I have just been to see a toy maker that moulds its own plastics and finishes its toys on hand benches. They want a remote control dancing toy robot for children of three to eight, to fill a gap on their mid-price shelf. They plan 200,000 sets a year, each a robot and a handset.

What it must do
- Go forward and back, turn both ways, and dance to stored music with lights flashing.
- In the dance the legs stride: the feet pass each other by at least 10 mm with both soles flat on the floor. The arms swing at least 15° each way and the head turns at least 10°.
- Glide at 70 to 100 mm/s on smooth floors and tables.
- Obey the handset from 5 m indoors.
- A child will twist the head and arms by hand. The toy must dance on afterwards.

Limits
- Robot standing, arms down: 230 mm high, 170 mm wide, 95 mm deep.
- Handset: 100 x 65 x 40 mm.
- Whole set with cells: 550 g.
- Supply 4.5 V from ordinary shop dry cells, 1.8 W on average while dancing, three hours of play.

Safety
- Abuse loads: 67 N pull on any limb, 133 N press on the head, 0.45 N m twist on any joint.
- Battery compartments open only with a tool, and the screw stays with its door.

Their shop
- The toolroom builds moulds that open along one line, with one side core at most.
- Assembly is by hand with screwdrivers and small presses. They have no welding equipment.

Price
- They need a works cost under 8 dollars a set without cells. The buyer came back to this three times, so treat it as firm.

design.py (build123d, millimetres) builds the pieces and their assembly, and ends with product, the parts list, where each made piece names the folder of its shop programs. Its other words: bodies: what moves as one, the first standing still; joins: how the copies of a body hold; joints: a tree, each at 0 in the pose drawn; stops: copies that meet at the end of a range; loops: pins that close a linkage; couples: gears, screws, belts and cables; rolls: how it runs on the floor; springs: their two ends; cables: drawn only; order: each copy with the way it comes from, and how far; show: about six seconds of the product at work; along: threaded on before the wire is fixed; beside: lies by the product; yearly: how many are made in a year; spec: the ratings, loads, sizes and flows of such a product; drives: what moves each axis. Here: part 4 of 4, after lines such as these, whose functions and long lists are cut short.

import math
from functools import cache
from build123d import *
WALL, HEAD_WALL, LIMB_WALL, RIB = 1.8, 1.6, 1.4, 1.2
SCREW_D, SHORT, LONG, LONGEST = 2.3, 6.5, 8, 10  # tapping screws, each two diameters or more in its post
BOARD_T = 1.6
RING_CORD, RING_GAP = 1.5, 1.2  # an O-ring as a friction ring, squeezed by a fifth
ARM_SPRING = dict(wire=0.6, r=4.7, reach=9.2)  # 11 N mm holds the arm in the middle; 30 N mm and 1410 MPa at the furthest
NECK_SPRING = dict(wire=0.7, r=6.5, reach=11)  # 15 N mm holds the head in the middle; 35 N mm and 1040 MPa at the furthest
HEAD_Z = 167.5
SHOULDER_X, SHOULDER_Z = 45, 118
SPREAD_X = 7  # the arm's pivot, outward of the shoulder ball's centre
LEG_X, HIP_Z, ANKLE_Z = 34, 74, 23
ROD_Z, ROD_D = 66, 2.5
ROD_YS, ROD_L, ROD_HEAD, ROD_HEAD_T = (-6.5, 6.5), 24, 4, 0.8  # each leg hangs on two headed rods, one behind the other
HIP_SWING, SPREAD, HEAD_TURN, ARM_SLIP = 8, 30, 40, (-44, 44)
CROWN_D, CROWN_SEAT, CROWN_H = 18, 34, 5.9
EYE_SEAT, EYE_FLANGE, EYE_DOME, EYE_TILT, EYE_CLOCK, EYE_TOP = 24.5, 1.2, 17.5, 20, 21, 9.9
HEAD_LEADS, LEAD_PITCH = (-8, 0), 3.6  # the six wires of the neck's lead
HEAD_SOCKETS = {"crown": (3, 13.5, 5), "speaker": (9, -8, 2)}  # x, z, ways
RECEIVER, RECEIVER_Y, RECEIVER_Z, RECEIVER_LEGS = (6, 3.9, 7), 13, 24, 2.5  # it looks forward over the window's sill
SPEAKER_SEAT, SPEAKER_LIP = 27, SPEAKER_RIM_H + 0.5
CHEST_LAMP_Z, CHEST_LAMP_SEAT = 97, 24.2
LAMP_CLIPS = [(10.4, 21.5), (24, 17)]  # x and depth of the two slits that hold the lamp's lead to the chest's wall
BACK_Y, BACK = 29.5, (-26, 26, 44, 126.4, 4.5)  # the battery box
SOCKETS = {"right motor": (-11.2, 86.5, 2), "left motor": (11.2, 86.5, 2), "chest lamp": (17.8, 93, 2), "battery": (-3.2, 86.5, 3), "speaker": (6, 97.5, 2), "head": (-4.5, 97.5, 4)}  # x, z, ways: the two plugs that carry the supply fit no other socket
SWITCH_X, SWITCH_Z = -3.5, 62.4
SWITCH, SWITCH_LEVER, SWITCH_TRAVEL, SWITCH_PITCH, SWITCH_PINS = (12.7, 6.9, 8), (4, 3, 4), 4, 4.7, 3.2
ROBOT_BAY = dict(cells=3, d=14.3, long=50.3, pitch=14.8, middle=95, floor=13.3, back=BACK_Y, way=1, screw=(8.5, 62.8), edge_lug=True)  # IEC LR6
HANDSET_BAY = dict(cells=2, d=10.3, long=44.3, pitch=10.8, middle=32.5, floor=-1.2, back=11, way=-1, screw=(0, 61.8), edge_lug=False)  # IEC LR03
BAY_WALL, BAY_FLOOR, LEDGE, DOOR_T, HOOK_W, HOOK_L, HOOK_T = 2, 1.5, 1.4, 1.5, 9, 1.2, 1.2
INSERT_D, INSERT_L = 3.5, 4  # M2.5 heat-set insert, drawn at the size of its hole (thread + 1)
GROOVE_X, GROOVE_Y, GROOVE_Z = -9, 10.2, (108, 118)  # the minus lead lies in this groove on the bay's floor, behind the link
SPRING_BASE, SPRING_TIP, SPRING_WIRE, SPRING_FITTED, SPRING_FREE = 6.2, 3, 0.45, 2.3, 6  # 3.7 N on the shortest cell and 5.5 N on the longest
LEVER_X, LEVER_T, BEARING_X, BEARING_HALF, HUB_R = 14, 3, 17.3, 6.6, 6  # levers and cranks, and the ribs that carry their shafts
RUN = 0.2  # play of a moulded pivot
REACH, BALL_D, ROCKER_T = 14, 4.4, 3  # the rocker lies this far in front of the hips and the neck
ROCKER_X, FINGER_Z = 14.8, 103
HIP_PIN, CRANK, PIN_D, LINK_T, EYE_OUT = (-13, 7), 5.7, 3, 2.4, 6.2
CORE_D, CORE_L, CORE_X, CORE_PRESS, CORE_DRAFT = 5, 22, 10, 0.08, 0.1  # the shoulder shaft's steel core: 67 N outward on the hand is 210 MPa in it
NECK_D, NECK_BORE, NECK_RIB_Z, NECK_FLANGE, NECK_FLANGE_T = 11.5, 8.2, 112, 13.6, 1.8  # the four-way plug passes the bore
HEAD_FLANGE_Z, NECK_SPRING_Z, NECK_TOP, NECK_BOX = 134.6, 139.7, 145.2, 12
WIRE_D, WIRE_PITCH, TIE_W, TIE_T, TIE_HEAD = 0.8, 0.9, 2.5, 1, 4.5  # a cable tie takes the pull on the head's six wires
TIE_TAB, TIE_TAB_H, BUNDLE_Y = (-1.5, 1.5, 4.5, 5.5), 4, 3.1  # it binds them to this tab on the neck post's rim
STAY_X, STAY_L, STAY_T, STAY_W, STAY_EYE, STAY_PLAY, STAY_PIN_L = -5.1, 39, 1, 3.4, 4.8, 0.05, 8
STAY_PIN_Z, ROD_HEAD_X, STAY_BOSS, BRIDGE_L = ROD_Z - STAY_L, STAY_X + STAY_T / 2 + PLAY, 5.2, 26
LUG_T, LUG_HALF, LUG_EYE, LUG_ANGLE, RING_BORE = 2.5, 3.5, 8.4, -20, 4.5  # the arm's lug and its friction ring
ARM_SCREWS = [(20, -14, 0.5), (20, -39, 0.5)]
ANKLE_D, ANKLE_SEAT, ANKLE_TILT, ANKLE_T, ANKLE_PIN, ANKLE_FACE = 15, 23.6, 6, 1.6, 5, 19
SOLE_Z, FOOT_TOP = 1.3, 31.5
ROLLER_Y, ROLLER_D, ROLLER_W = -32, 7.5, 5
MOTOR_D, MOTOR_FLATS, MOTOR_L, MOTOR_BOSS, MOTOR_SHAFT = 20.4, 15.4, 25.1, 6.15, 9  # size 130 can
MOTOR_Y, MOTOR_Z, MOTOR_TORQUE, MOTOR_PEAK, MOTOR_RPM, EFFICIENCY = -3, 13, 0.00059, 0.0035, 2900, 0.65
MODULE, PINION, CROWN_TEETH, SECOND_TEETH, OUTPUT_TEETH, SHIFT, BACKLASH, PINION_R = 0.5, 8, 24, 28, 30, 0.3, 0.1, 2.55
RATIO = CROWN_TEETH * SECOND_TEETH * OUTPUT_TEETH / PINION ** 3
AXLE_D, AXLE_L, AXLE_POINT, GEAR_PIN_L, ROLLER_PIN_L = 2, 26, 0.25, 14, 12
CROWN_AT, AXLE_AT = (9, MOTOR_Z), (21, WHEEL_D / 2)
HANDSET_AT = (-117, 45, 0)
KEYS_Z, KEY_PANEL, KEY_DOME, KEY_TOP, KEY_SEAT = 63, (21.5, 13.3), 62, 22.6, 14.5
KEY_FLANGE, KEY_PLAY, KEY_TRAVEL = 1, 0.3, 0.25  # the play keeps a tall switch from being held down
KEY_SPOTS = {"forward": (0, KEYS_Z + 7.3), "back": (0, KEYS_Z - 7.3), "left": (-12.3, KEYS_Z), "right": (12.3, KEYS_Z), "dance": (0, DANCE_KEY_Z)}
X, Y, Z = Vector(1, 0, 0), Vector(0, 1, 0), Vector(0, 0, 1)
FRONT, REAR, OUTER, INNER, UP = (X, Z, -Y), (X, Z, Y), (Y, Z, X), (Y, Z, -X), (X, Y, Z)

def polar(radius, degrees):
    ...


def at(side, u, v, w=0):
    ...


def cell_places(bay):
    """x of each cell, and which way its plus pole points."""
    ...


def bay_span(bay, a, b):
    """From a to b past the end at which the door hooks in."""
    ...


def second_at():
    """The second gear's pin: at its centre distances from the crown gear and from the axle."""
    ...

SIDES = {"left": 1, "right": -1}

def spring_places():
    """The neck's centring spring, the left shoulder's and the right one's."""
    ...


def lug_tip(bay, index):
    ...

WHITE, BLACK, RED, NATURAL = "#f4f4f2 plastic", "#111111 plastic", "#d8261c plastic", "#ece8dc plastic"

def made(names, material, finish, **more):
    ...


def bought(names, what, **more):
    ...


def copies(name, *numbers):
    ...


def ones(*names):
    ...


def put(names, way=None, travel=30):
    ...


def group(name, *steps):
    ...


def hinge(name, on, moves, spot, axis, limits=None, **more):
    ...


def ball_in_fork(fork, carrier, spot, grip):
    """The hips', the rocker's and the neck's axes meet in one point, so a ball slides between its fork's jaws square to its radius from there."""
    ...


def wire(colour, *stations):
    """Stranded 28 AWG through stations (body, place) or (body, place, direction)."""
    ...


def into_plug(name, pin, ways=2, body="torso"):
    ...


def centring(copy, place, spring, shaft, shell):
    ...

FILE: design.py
def down_the_neck(degrees):
    """The stations of one of the six wires in the tie and the neck post."""
    x, y = polar(WIRE_PITCH, degrees)
    return [("neck post", (x, y + back, z), -Z) for back, z in ((BUNDLE_Y, NECK_TOP + TIE_TAB_H), (BUNDLE_Y, NECK_TOP), (0, NECK_RIB_Z - 1))]


NECK_SWING, SHOULDER_SWING = 17, (-22, 27)  # what the hips' swing gives through the linkage, rounded up
SPRING_PLATES = [*copies("Bridge contact", 1, 2), "End contact-2", "Handset bridge contact-1", "Handset end contact-2"]
MAIN_SOCKETS = [*copies("Socket", 1, 2, 3, 4), *ones("Battery socket", "Head socket")]
SPEAKER = ones("Speaker basket", "Speaker cone", "Speaker gasket", "Speaker terminals")
bodies = {"torso": [], "rocker": ones("Rocker"), "power switch": ones("Power switch lever"), "neck post": ones("Neck post", "Neck spring", "Cable tie"),
          "head": [*ones("Head front", "Head rear", "Infrared window", "Crown lens", "Crown lamp", "Head board", "Infrared receiver", "Crown socket", "Crown plug"), "Socket-5", "Plug-5", *SPEAKER, *copies("Head screw", 1, 2, 3, 4),
                   *(copy for name in ("Eye lens", "Ear", "Eye lamp", "Head board screw", "Speaker washer", "Speaker screw") for copy in copies(name, 1, 2))]}
joints = [hinge("rocker", "torso", "rocker", (0, -REACH, HIP_Z), Y, (-8, 8)),
          hinge("neck", "torso", "neck post", (0, 0, NECK_RIB_Z), Z, (-NECK_SWING, NECK_SWING)),
          hinge("head slip", "neck post", "head", (0, 0, NECK_SPRING_Z), Z, (-HEAD_TURN, HEAD_TURN), holds_by=ones("Neck spring", "Head front")),  # gives to a hand, and springs back to the middle
          {"name": "power switch", "type": "slide", "on": "torso", "moves": "power switch", "at": [SWITCH_X, BACK_Y, SWITCH_Z], "axis": [1, 0, 0], "range": [0, SWITCH_TRAVEL]}]
joins = [["Crown lens-1", "Infrared window-1", "glue"], ["Infrared receiver-1", "Infrared window-1", "glue"], ["Crown lamp-1", "Crown lens-1", "glue"], ["Chest lamp-1", "Torso front-1", "glue"],
         *([lamp, "Head board-1", "solder"] for lamp in copies("Eye lamp", 1, 2)),
         *([part, "Main board-1", "solder"] for part in MAIN_SOCKETS),
         *([part, "Head board-1", "solder"] for part in ("Socket-5", "Crown socket-1")), ["Socket-6", "Handset board-1", "solder"],
         *([f"Plug-{k}", f"Socket-{k}", "press"] for k in range(1, 7)), *([f"{name} plug-1", f"{name} socket-1", "press"] for name in ("Battery", "Head", "Crown")),  # held by their contacts and a friction catch
         *([rod, "Rod bridge-1", "press"] for rod in copies("Hip rod", 1, 2, 3, 4)),
         *([part, "Handset board-1", "solder"] for part in [*copies("Key switch", 1, 2, 3, 4, 5), "Indicator-1", "Emitter-1"]),
         *([f"Cell spring-{k}", plate, "solder"] for k, plate in enumerate(SPRING_PLATES, 1)),
         *([plate, f"{'Handset' if 'Handset' in plate else 'Torso'} rear-1", "press"] for plate in [*SPRING_PLATES, *ones("End contact", "Handset end contact")]),  # by their barbs
         ["Door insert-1", "Torso rear-1", "press"], ["Door insert-2", "Handset rear-1", "press"]]  # knurled, and pressed in hot
loops = [ball_in_fork("rocker", "neck post", Vector(0, -REACH, FINGER_Z), X)]
stops = [{"joint": "head slip", "at": end, "between": ones("Head rear", "Collar rear")} for end in (-HEAD_TURN, HEAD_TURN)]
springs = [centring("Neck spring-1", spring_places()[0], NECK_SPRING, "neck post", "head")]
couples, drives, cables, limbs = [], [], [], []

for n, (side, s) in enumerate(SIDES.items(), 1):
    Side, two, x, out = side.capitalize(), (2 * n - 1, 2 * n), s * LEG_X, X * s
    leg, foot, stay, front_stay, link, crank, shoulder, arm, wheels = (f"{side} {part}" for part in ("leg", "foot", "stay", "front stay", "link", "crank", "shoulder", "arm", "wheels"))
    halves = {part: ones(f"{Side} {part} outer", f"{Side} {part} inner") for part in ("leg", "foot")}
    bodies |= {leg: [*halves["leg"], f"{Side} hip shaft-1", f"Hip screw-{n}", *copies("Hip shaft screw", *two), *copies("Leg screw", *two), *copies("Ankle cap", *two)],
               foot: [*halves["foot"], *(f"{name}-{n}" for name in ("Toe screw", "Roller pin", "Gear case", "Gear case lid", "Motor")), *copies("Foot screw", *two), *copies("Gear case screw", *two), *copies("Gear pin", *two), *copies("Stay pin", *two)],
               front_stay: [f"Stay-{two[0]}"], stay: [f"Stay-{two[1]}"], link: [f"Arm link-{n}"], crank: [f"Shoulder shaft-{n}", f"Shoulder core-{n}", f"Shoulder spring-{n}"],
               shoulder: [*ones(f"{Side} shoulder front", f"{Side} shoulder rear"), f"Friction ring-{n}", *copies("Shoulder screw", *two)],
               arm: [*ones(f"{Side} arm front", f"{Side} arm rear"), *copies("Arm screw", *two)],
               wheels: [f"Axle-{n}", f"Output gear-{n}", *copies("Wheel", *two), *copies("Tyre", *two)],
               f"{side} second gear": [f"Second gear-{n}"], f"{side} crown gear": [f"Crown gear-{n}"], f"{side} motor": [f"Motor shaft-{n}", f"Motor pinion-{n}"], f"{side} roller": [f"Roller-{n}"]}
    link_x, stay_x = s * (LEVER_X - RUN - LINK_T / 2), x + s * STAY_X
    joints += [hinge(f"{side} hip", "torso", leg, (x, 0, HIP_Z), X, (-HIP_SWING, HIP_SWING), holds_by="load"),  # moved and held by the foot drives through the floor
               *(hinge(name, "torso", name, (stay_x, y, ROD_Z), X) for name, y in zip((front_stay, stay), ROD_YS)),
               hinge(f"{side} ankle", stay, foot, (stay_x, ROD_YS[1], STAY_PIN_Z), X),
               hinge(link, leg, link, (link_x, HIP_PIN[0], HIP_Z + HIP_PIN[1]), X),
               hinge(shoulder, "torso", crank, (s * LEVER_X, 0, SHOULDER_Z), X, SHOULDER_SWING),
               hinge(f"{side} arm slip", crank, shoulder, (s * SHOULDER_X, 0, SHOULDER_Z), X, ARM_SLIP, holds_by=[f"Shoulder spring-{n}", f"{Side} shoulder front-1"]),  # gives until the cap meets the torso, and springs back
               hinge(f"{side} spread", shoulder, arm, (s * (SHOULDER_X + SPREAD_X), 0, SHOULDER_Z), Y * -s, (0, SPREAD), holds_by=[f"Friction ring-{n}", f"{Side} arm front-1"]),
               hinge(wheels, foot, wheels, (x, *AXLE_AT), X), hinge(f"{side} roller", foot, f"{side} roller", (x, ROLLER_Y, ROLLER_D / 2), X),
               hinge(f"{side} second gear", foot, f"{side} second gear", (x, *second_at()), X), hinge(f"{side} crown gear", foot, f"{side} crown gear", (x, *CROWN_AT), X),
               hinge(f"{side} motor", foot, f"{side} motor", (x, MOTOR_Y, MOTOR_Z), Y)]
    loops += [{"between": [front_stay, foot], "at": [stay_x, ROD_YS[0], STAY_PIN_Z], "axis": [1, 0, 0]},
              {"between": [foot, leg], "type": "slot", "at": [x, 0, ANKLE_Z], "axis": [1, 0, 0], "along": [0, 0, 1]},
              {"between": [link, crank], "at": [link_x, CRANK, SHOULDER_Z], "axis": [1, 0, 0]},
              ball_in_fork(leg, "rocker", Vector(s * ROCKER_X, -REACH, HIP_Z), Z)]
    stops += [{"joint": f"{side} hip", "at": end, "between": [f"{Side} leg inner-1", f"Hip rod-{two[1]}"]} for end in (-HIP_SWING, HIP_SWING)]
    stops += [{"joint": f"{side} spread", "at": end, "between": [f"{Side} arm rear-1", f"{Side} shoulder rear-1"]} for end in (0, SPREAD)]
    stops += [{"joint": f"{side} arm slip", "at": end, "between": [f"{Side} shoulder {half}-1", f"Torso {half}-1"]} for end, half in zip(ARM_SLIP, ("rear", "front"))]
    springs.append(centring(f"Shoulder spring-{n}", spring_places()[n], ARM_SPRING, crank, shoulder))
    couples += [{"follows": f"{side} second gear", "drive": wheels, "ratio": -OUTPUT_TEETH / PINION, "between": [f"Second gear-{n}", f"Output gear-{n}"]},
                {"follows": f"{side} crown gear", "drive": f"{side} second gear", "ratio": -SECOND_TEETH / PINION, "between": [f"Crown gear-{n}", f"Second gear-{n}"]},
                {"follows": f"{side} motor", "drive": f"{side} crown gear", "ratio": -CROWN_TEETH / PINION, "between": [f"Motor pinion-{n}", f"Crown gear-{n}"]}]
    drives.append({"joint": wheels, "by": [f"Motor-{n}", f"Motor shaft-{n}"], "rated": round(MOTOR_TORQUE * RATIO * EFFICIENCY, 3), "peak": round(MOTOR_PEAK * RATIO * EFFICIENCY, 3), "speed": round(MOTOR_RPM * 6 / RATIO)})
    joins += [[f"Shoulder core-{n}", f"Shoulder shaft-{n}", "press"], [f"Motor pinion-{n}", f"Motor shaft-{n}", "press"], [f"Output gear-{n}", f"Axle-{n}", "press"], *([f"Wheel-{k}", f"Axle-{n}", "press"] for k in two), *([f"Tyre-{k}", f"Wheel-{k}", "press"] for k in two),  # the tyres are stretched on
              *([f"Ankle cap-{k}", half, "glue"] for k, half in zip(two, halves["leg"][::s])), *([f"Stay pin-{k}", halves["foot"][1], "press"] for k in two)]
    for pin, (colour, d) in enumerate((("red", 0.45), ("black", -0.45))):
        lane = x + s * (3.3 + d)
        cables.append(wire(colour, (foot, (x + s * math.copysign(3, d), MOTOR_Y - MOTOR_L + 2.8, MOTOR_Z + 8.6), Y), (foot, (lane, -20.5, 22.7)), (foot, (lane, -14, 22.5), Y), (foot, (lane, -6.5, 22.6), Y),
                           (foot, (lane, -2.3, 25.3)), (foot, (lane, 0, FOOT_TOP), Z), (leg, (x + s * (6 + d), -2, 44)), (leg, (x + s * 3.5, d, 60), Z), (leg, (x + s * 3.5, d, HIP_Z - 4), Z),
                           (leg, (x - s * 0.5, d, HIP_Z), -out), (leg, (s * LEVER_X, d, HIP_Z), -out),
                           ("torso", (s * (9.2 + d), -2.5, HIP_Z + 4)), ("torso", (s * (10 + d), -5, HIP_Z + 10)), into_plug(f"{side} motor", pin)))
    gearbox = group(f"{side} gearbox", put([f"Gear case-{n}"]), put(copies("Gear pin", *two), -X), put([f"Second gear-{n}"], -X),
                    group(f"{side} axle", put([f"Axle-{n}"]), put([f"Output gear-{n}"], X)), put([f"@{side} axle"], -X),
                    group(f"{side} motor", put([f"Motor-{n}", f"Motor shaft-{n}"]), put([f"Motor pinion-{n}"], Y)), put([f"@{side} motor"], -X),
                    put([f"Crown gear-{n}"], -X), put([f"Gear case lid-{n}"], -X), put(copies("Gear case screw", *two), -X),
                    *(step for k, way in zip(two, (X, -X)) for step in (group(f"wheel {k}", put([f"Wheel-{k}"]), put([f"Tyre-{k}"], way)), put([f"@wheel {k}"], way))))
    shoe = group(foot, put(halves["foot"][1:]), put([*copies("Stay pin", *two), f"Roller pin-{n}"], out), put([*copies("Stay", *two), f"Roller-{n}"], out), gearbox, put([f"@{side} gearbox"], out, 45),
                 put(halves["foot"][:1], out, 40), put([f"Toe screw-{n}", *copies("Foot screw", *two)], -out))
    # With the leg still open, the motor's plug is led through the hip, and the rods are put through the stays' eyes in plain sight.
    limbs.append([group(leg, put(halves["leg"][1:]), put([f"{Side} hip shaft-1"], -out), put(copies("Hip shaft screw", *two), out), shoe, put([f"@{foot}"], out, 50), put(copies("Hip rod", *two), out, 50),
                        put(halves["leg"][:1], out, 40), put([f"Hip screw-{n}"], out), put(copies("Leg screw", *two), -out), put([f"Ankle cap-{two[0]}"], X), put([f"Ankle cap-{two[1]}"], -X)),
                  group(shoulder, put([f"{Side} shoulder front-1"]), put([f"Friction ring-{n}"], Y),
                        group(crank, put([f"Shoulder shaft-{n}"]), put([f"Shoulder core-{n}"], out), put([f"Shoulder spring-{n}"], out)), put([f"@{crank}"], Y),
                        group(arm, put([f"{Side} arm front-1"]), put([f"{Side} arm rear-1"], Y), put(copies("Arm screw", *two), Y)), put([f"@{arm}"], Y),
                        put([f"{Side} shoulder rear-1"], Y), put(copies("Shoulder screw", *two), Y))])

KEYS = dict(zip(KEY_SPOTS, ("End key-1", "End key-2", "Side key-1", "Side key-2", "Dance key-1")))
for k, (name, key) in enumerate(KEYS.items(), 1):
    bodies[f"{name} key"] = [key, f"Key switch button-{k}"]
    joints.append({"name": f"{name} key", "type": "slide", "on": "torso", "moves": f"{name} key", "at": list(Vector(HANDSET_AT) + at(FRONT, *KEY_SPOTS[name], KEY_SEAT)), "axis": [0, 1, 0], "range": [0, KEY_TRAVEL]})

# Robot, 4.5 V from three AA cells, under 1 A with both motors stalled: plus contact > power switch (3 A) > battery plug > a polarity guard and a 0.75 A resettable fuse on the main board.
#   Left and right motor (pulsed to 3 V in the dance and held at 2.7 V in a glide: 0.12 A, 0.53 A stalled): a DRV8837 bridge each (1.8 A from 1.8 V up, against 0.95 A at a reversal), two wires through the hip shaft and down the leg.
#   Speaker (8 ohm, 0.5 W): a voice chip, which holds 170 s of songs and speech, and a transistor (0.24 A and 0.46 W at the peaks); two wires through the neck post to the head board, and a plugged lead from there.
#   Chest lamp (11 mA): a transistor on the main board, two wires that are clipped to the chest's wall and loop in the flank, outside the linkage.
#   Head board (40 mA): supply, ground, lamp line and the receiver's signal, four wires through the neck post; crown lamp and receiver share a five-way plugged lead.
#   The power switch is the stop: it cuts everything. A 5.6 V zener diode on the main board holds the supply rail down when the toy is pushed along and its motors generate.
# Handset, 3 V from two AAA cells, 80 mA in pulses: a plugged lead from the contacts to a polarity guard and a 0.2 A resettable fuse on its board, which sleeps until a key is pressed.
# Every lamp has its series resistor on a board. Leads are soldered on the bench; each that joins two shells is long enough to be plugged in while they lie side by side.
inside_head = lambda x, y, z: ("head", (x, y, HEAD_Z + z))
inside_handset = lambda *spot: ("torso", tuple(Vector(HANDSET_AT) + spot))
head_board_y = BOARD_T + EYE_FLANGE - EYE_SEAT
lug_y = BACK_Y - WALL - SWITCH[2] - SWITCH_PINS + 0.6
NECK_LEAD = [("red", 210, "head", 0), ("black", 150, "head", 1), ("yellow", 270, "head", 2), ("white", 90, "head", 3), ("blue", 330, "speaker", 0), ("green", 30, "speaker", 1)]
for k, (colour, turn, name, pin) in enumerate(NECK_LEAD):
    (x, y), end = polar(WIRE_PITCH, turn), into_plug(name, pin, SOCKETS[name][2])
    cables.append(wire(colour, (*inside_head(HEAD_LEADS[0], head_board_y, HEAD_LEADS[1] + LEAD_PITCH * (k - 2.5)), Y), inside_head(x - 4, y - 8, k - 9), *down_the_neck(turn),
                       ("torso", (end[1][0], -4.2, SOCKETS[name][1] + 3), -Z), end))
for pin, (colour, d) in enumerate((("red", -1), ("black", 1))):
    z, lane = CHEST_LAMP_Z + d * WIRE_D / 2, d * WIRE_PITCH / 2
    cables += [wire(colour, (*inside_head(d * 1.35, SPEAKER_SEAT - 3.9, -8.9), -Y), inside_head(10, 15, lane - 10), inside_head(25, 12, lane - 6), inside_head(34, 0, lane - 3), inside_head(25, -8, lane - 5),
                    inside_head(14, -7, lane - 8), into_plug("head speaker", pin, body="head")),
               wire(colour, ("torso", (d * 1.27, 4.6 - CHEST_LAMP_SEAT, CHEST_LAMP_Z), X + Z * d), ("torso", (5.5, -20.4, CHEST_LAMP_Z + d)), *(("torso", (x, WIRE_D - depth, z), X) for x, depth in LAMP_CLIPS),
                    ("torso", (30, -9, z + 2)), ("torso", (31.5, 2, z + 5)), ("torso", (28, 10, z + 5)), ("torso", (24.5, 3, z + 2)), ("torso", (23.5, -5, z - 1.5)), ("torso", (20.5 + lane, -6.5, z - 3.5)), into_plug("chest lamp", pin)),
               wire(colour, (*inside_handset(*lug_tip(HANDSET_BAY, pin)), Z), inside_handset(9 + lane, lane - 4, 61.5 + lane), inside_handset(3, lane - 3.5, 64 + lane), inside_handset(-7, lane - 3, 61 - lane), inside_handset(-14, lane - 1, 60), inside_handset(-18, lane + 2, 65), inside_handset(-13, lane + 4, 69.5),
                    inside_handset(0, lane + 4.5, 70), into_plug("handset", pin))]
CROWN_LEAD = [*((colour, (d * 2.54, -RECEIVER_Y - 1.3, RECEIVER_Z - RECEIVER_LEGS + 0.3)) for d, colour in ((-1, "white"), (0, "black"), (1, "red"))),
              *((colour, (d * 1.27, 0, CROWN_SEAT - 6)) for d, colour in ((-1, "blue"), (1, "yellow")))]
for pin, (colour, leg_end) in enumerate(CROWN_LEAD):
    x = HEAD_SOCKETS["crown"][0] + 1.5 * (pin - 2)
    cables.append(wire(colour, (*inside_head(*leg_end), -Z), (*inside_head(x, leg_end[1] + 6, 18.5), Y), (*inside_head(x, 12, 14), -Z), (*inside_head(x, 4, 9), -Y), into_plug("head crown", pin, 5, "head")))
groove_y = ROBOT_BAY["floor"] - BAY_FLOOR - WIRE_D
cables += [wire("red", ("torso", lug_tip(ROBOT_BAY, 0), -X), ("torso", (5, 10.6, SWITCH_Z + 3)), ("torso", (SWITCH_X + SWITCH_PITCH, 13.5, SWITCH_Z + 0.3)), ("torso", (SWITCH_X + SWITCH_PITCH, lug_y, SWITCH_Z), Y)),
           wire("red", ("torso", (SWITCH_X, lug_y, SWITCH_Z), -Y), ("torso", (SWITCH_X - 1, 11, SWITCH_Z + 2)), ("torso", (-5.8, 10, 69.5)), ("torso", (-6.2, 4, 71.5), -Y), ("torso", (-6.2, -3, HIP_Z + 2)),
                ("torso", (-5, -5.3, HIP_Z + 9)), into_plug("battery", 0, 3)),
           wire("black", ("torso", lug_tip(ROBOT_BAY, 1), Y - Z * 2), *(("torso", (GROOVE_X, groove_y, z), -Z) for z in GROOVE_Z[::-1]), ("torso", (-3, 10.6, 86), -Z), ("torso", (-3, 6, 81), -Y),
                ("torso", (-3, -2, 81), -Y), ("torso", (-2.2, -5.3, HIP_Z + 10)), into_plug("battery", 2, 3))]

head = group("head", put(["Head front-1"]), put(copies("Eye lens", 1, 2), Y, 40),
             group("head board", put(["Head board-1"]), put(copies("Eye lamp", 1, 2), -Y), put(["Socket-5", "Crown socket-1"], Y)), put(["@head board"], Y, 45), put(copies("Head board screw", 1, 2), Y, 40),
             group("crown", put(["Infrared window-1"]), put(ones("Crown lens", "Infrared receiver"), -Z), put(["Crown lamp-1"], -Z)), put(["@crown"], Y, 45), put(["Crown plug-1"], Y, 50), put(copies("Ear", 1, 2), Y, 35),
             group("neck", put(["Neck post-1"]), put(["Neck spring-1"], Z)), put(["@neck"], Y, 35), {"put": ["Cable tie-1"], "in_place": "tied"},
             group("head rear", put(["Head rear-1"]), put(SPEAKER, -Y, 45), put(copies("Speaker washer", 1, 2), -Y, 45), put(copies("Speaker screw", 1, 2), -Y, 45)),
             put(["Plug-5"], Y, 40), put(["@head rear"], Y, 45), put(copies("Head screw", 1, 2, 3, 4), Y, 50))
chest_group = group("chest", put(["Torso front-1"]), put(["Collar front-1", "Chest lamp-1"], Y, 40), put(["Chest lens-1"], -Y), put(copies("Lens screw", 1, 2), Y))
main_board = group("main board", put(["Main board-1"]), put(MAIN_SOCKETS, -Y))


def contact_steps(first, last, *plain):
    """Each cell's spring is soldered to its plate before the plate is slid into its slot."""
    plates = list(enumerate(SPRING_PLATES, 1))[first:last]
    ways = [way for bay in (ROBOT_BAY, HANDSET_BAY) for _, way in cell_places(bay)]
    return [put(list(plain), Y), *(step for k, plate in plates for step in (group(f"spring {k}", put([plate]), put([f"Cell spring-{k}"], Z * ways[k - 1])), put([f"@spring {k}"], Y)))]


def door_step(name, bay, origin):
    hook = Vector(origin) + Vector(0, bay["back"] - WALL / 2, bay_span(bay, LEDGE, LEDGE)[0])
    return {"put": [name], "turn": {"at": list(hook), "axis": [1, 0, 0], "angle": 8 * bay["way"]}, "path": [[0, 0.25, -bay["way"] * (HOOK_L + 0.25)], [0, 20, 0]]}


handset = group("handset", put(["Handset front-1"]), put(list(KEYS.values()), Y), put([*ones("Right grip", "Left grip"), *copies("Handset ear", 1, 2)], Y),
                group("handset board", put(["Handset board-1"]), *(put([f"Key switch-{k}", f"Key switch button-{k}"], -Y) for k in range(1, 6)), put(["Indicator-1"], -Y), put(["Emitter-1", "Socket-6"], Y)),
                put(["@handset board"], Y), put(copies("Handset board screw", 1, 2), Y),
                group("handset rear", put(["Handset rear-1"]), put(["Door insert-2"], Y), *contact_steps(3, 5, "Handset end contact-1")), put(["Plug-6"], Y), put(["@handset rear"], Y),
                put([*copies("Handset screw", 1, 2), "Handset foot screw-1"], Y), put([*copies("AAA cell", 1, 2), "Screw retainer-2"], Y), door_step("Handset door-1", HANDSET_BAY, HANDSET_AT), put(["Door screw-2"], Y))
order = [put(["Torso rear-1"]), put(["Door insert-1"], Y), put(["Collar rear-1"], -Y, 45), *contact_steps(0, 3, "End contact-1"),
         put(ones("Power switch", "Power switch lever"), -Y, 50), put(["Switch washer-1"], -Y, 50), put(["Switch screw-1"], -Y, 50),
         main_board, put(["@main board"], -Y), put(copies("Main board screw", 1, 2), -Y),
         group("legs", limbs[0][0], put(["@left leg"]), put(["Rod bridge-1"], -X), limbs[1][0], put(["@right leg"], -X, 50)), put(["@legs"], -Y, 60), put([*copies("Plug", 1, 2), "Battery plug-1"], -Y),
         limbs[0][1], put(["@left shoulder"], -Y, 40), limbs[1][1], put(["@right shoulder"], -Y, 40),
         *({"put": [f"Arm link-{n}"], "path": [[-s * (LINK_T + 0.5), 0, 0], [0, -40, 0]]} for n, s in ((1, 1), (2, -1))),
         head, put(["@head"], -Y, 60), put(["Plug-4", "Head plug-1"], -Y), put(["Rocker-1"], -Y), chest_group, put(["Plug-3"], -Y), put(["@chest"], -Y, 50),
         put(copies("Torso screw", 1, 2, 3, 4, 5), Y, 50), put([*copies("AA cell", 1, 2, 3), "Screw retainer-1"], Y), door_step("Battery door-1", ROBOT_BAY, (0, 0, 0)), put(["Door screw-1"], Y),
         handset, put(["@handset"], -X)]

sided = lambda *names: [f"{side} {name}" for side in ("Left", "Right") for name in names]
MOTOR = "small brushed DC motor 130, 3 V, 3600 rpm, 0.53 A stalled, knurled 9 mm shaft, with 100 nF across its tags"
SLIDE_SWITCH = "slide switch SPDT, 12.7 x 6.9, 4 mm travel, lever 4, 3 A"
LOUDSPEAKER = "small loudspeaker 28 x 5, 8 ohm, 0.5 W"
product = {
    "name": "Infrared dancing toy robot with handset",
    "yearly": 200000,
    "pieces": {
        **made(["Torso rear", "Torso front", "Head front", "Head rear", "Battery door", "Handset front", "Handset rear", "Handset door",
                *sided("shoulder front", "shoulder rear", "arm front", "arm rear", "leg outer", "leg inner")], "ABS", WHITE),
        **made(["Collar front", "Collar rear", "Ankle cap", "Handset ear", *sided("foot outer", "foot inner", "grip")], "ABS", BLACK),
        **made(["End key", "Side key", "Dance key"], "ABS", RED),
        **made(["Chest lens", "Eye lens", "Crown lens", "Ear"], "PC", RED),
        **made(["Infrared window"], "PC", BLACK),
        **made(["Gear case", "Gear case lid", "Neck post", "Rocker", "Shoulder shaft", "Crown gear", "Output gear", "Wheel", "Rod bridge", *sided("hip shaft")], "acetal (POM)", NATURAL),
        **made(["Roller"], "acetal (POM)", BLACK),
        **made(["Arm link", "Motor pinion", "Second gear"], "PA6", NATURAL),
        **made(["Tyre"], "TPE", "black rubber"),
        **made(["Axle", "Hip rod"], "cold-heading steel C10C", "nickel"),
        **made(["Stay"], "galvanised steel DX51D", "zinc steel"),
        **made(["Shoulder spring", "Neck spring"], "spring steel", "steel", flexible=True),
        **made(["End contact", "Bridge contact", "Handset end contact", "Handset bridge contact"], "brass C260", "nickel"),
        **made(["Main board", "Head board", "Handset board"], "FR4", "green"),
        **bought(["Speaker screw", "Lens screw", "Main board screw", "Switch screw", "Head board screw", "Hip screw", "Toe screw", "Handset board screw", "Handset foot screw"], f"TAPPING {SCREW_D}x{SHORT}"),
        **bought(["Torso screw", "Head screw", "Shoulder screw", "Arm screw", "Leg screw", "Gear case screw", "Handset screw"], f"TAPPING {SCREW_D}x{LONG}"),
        **bought(["Foot screw", "Hip shaft screw"], f"TAPPING {SCREW_D}x{LONGEST}"),
        **bought(["Door screw"], "ISO7045 M2.5x6"), **bought(["Door insert"], f"INSERT M2.5x{INSERT_L}"), **bought(["Switch washer", "Speaker washer"], "ISO7089 M2.5"),
        **bought(["Screw retainer"], "retaining washer for M2.5, 6 x 0.5", material="PA6", finish=NATURAL, grams=0.01),
        **bought(["Cell spring"], f"conical battery spring {SPRING_BASE} to {SPRING_TIP}, wire {SPRING_WIRE}, free length {SPRING_FREE}, nickel-plated", material="spring steel", finish="nickel", grams=0.09),
        **bought(["Gear pin"], f"ISO2338 {AXLE_D}x{GEAR_PIN_L}"), **bought(["Roller pin"], f"ISO2338 {AXLE_D}x{ROLLER_PIN_L}"),
        **bought(["Stay pin"], f"ISO2338 {ROD_D}x{STAY_PIN_L}"), **bought(["Friction ring"], f"ORING {RING_BORE}x{RING_CORD}"),
        **bought(["Shoulder core"], f"ISO2338 {CORE_D}x{CORE_L}"),
        **bought(["AA cell"], "CELL AA", grams=23), **bought(["AAA cell"], "CELL AAA", grams=11.5),
        **bought(["Motor"], MOTOR, material="steel", finish="zinc steel", grams=23.2), **bought(["Motor shaft"], MOTOR, material="steel", finish="steel", grams=0.8),
        **bought(["Speaker basket"], LOUDSPEAKER, material="zinc steel", finish="zinc steel", grams=5.2), **bought(["Speaker gasket"], LOUDSPEAKER, material="grey board", finish="grey", grams=0.08),
        **bought(["Speaker cone"], LOUDSPEAKER, material="paper or polyester film", finish="black", grams=0.16, flexible=True),
        **bought(["Speaker terminals"], LOUDSPEAKER, material="epoxy board with solder pads", finish="green", grams=0.03),
        **bought(["Chest lamp", "Crown lamp"], "amber LED 3 mm, 2 V 20 mA", material="epoxy", finish="clear", grams=0.1),
        **bought(["Indicator"], "red LED 3 mm, 2 V 20 mA", material="epoxy", finish="clear", grams=0.1),
        **bought(["Eye lamp"], "amber LED 5 mm, 2 V 20 mA", material="epoxy", finish="clear", grams=0.3),
        **bought(["Emitter"], "infrared LED 5 mm, 940 nm, 100 mA", material="epoxy", finish="clear", grams=0.3),
        **bought(["Infrared receiver"], "infrared receiver module TSOP34838, 38 kHz, 2.5 to 5.5 V", material="epoxy", finish="black plastic", grams=0.4),
        **bought(["Cable tie"], "cable tie 100 x 2.5", material="PA6", finish=NATURAL, grams=0.1),
        **bought(["Socket"], "JST ZH socket, 2 ways, 1 A", material="PA6", finish=NATURAL, grams=0.1), **bought(["Plug"], "JST ZH plug, 2 ways, 1 A", material="PA6", finish=NATURAL, grams=0.1),
        **bought(["Battery socket"], "JST ZH socket, 3 ways, 1 A", material="PA6", finish=NATURAL, grams=0.15), **bought(["Battery plug"], "JST ZH plug, 3 ways, 1 A", material="PA6", finish=NATURAL, grams=0.15),
        **bought(["Head socket"], "JST ZH socket, 4 ways, 1 A", material="PA6", finish=NATURAL, grams=0.2), **bought(["Head plug"], "JST ZH plug, 4 ways, 1 A", material="PA6", finish=NATURAL, grams=0.2),
        **bought(["Crown socket"], "JST ZH socket, 5 ways, 1 A", material="PA6", finish=NATURAL, grams=0.2), **bought(["Crown plug"], "JST ZH plug, 5 ways, 1 A", material="PA6", finish=NATURAL, grams=0.2),

        **bought(["Power switch"], SLIDE_SWITCH, material="zinc steel", finish="zinc steel", grams=1.5),
        **bought(["Power switch lever"], SLIDE_SWITCH, material="acetal (POM)", finish="black plastic", grams=0.1),
        **bought(["Key switch"], "tactile switch 6 x 6 x 5, surface mount, 1.6 N", material="PA6", finish="black plastic", grams=0.25),
        **bought(["Key switch button"], "tactile switch 6 x 6 x 5, surface mount, 1.6 N", material="acetal (POM)", finish="grey plastic", grams=0.03),
    },
    "bodies": bodies, "joins": joins, "joints": joints, "stops": stops, "loops": loops, "couples": couples, "springs": springs, "drives": drives, "cables": cables, "order": order,
    "rolls": {"along": [0, -1, 0], "wheels": [["left wheels", "Tyre-1", "Tyre-2"], ["right wheels", "Tyre-3", "Tyre-4"], ["left roller", "Roller-1"], ["right roller", "Roller-2"]]},
    "beside": ones("Handset front", "Handset rear"),
    # The feet drive every move but the arms' spread, which a child sets by hand.
    "show": [{"move": {"power switch": SWITCH_TRAVEL, "dance key": KEY_TRAVEL}, "seconds": 0.3}, {"light": True, "seconds": 0.2},
             {"move": {"dance key": 0, "left hip": -HIP_SWING, "roll": 10}, "seconds": 0.5}, {"move": {"left hip": HIP_SWING, "roll": 35}, "seconds": 0.7}, {"move": {"left hip": -HIP_SWING, "roll": 60}, "seconds": 0.7},
             {"move": {"left hip": 0, "left spread": SPREAD, "right spread": SPREAD}, "seconds": 0.7}, {"move": {"left hip": HIP_SWING, "roll": 40}, "seconds": 0.6},
             {"move": {"left hip": -HIP_SWING, "roll": 15}, "seconds": 0.7}, {"move": {"left hip": 0, "roll": 0}, "seconds": 0.6}, {"move": {"left spread": 0, "right spread": 0}, "seconds": 0.7}],
    # The loads are those of a toy's abuse tests: 67 N of pull, 133 N of pressure and 0.45 N m of twist.
    "spec": {"grams": 490, "volts": 4.5, "watts": 1.8, "size": [None, None, 208],
             "loads": [*({"on": "Left arm front-1", "newtons": 67, "way": way, "at": [SHOULDER_X + ARM_SCREWS[1][0], 0, SHOULDER_Z + ARM_SCREWS[1][1]]} for way in ([0, 0, -1], [1, 0, 0])),
                       {"on": "Left foot outer-1", "newtons": 67, "way": [1, 0, 0], "at": [LEG_X + ANKLE_FACE, 0, MOTOR_Z]},
                       {"on": "Crown lens-1", "newtons": 133, "way": [0, 0, -1], "at": [0, 0, HEAD_Z + CROWN_SEAT + CROWN_H]},
                       *({"joint": joint, "newton_metres": 0.45} for joint in ("left hip", "left ankle", "head slip", "left arm slip"))]},
}
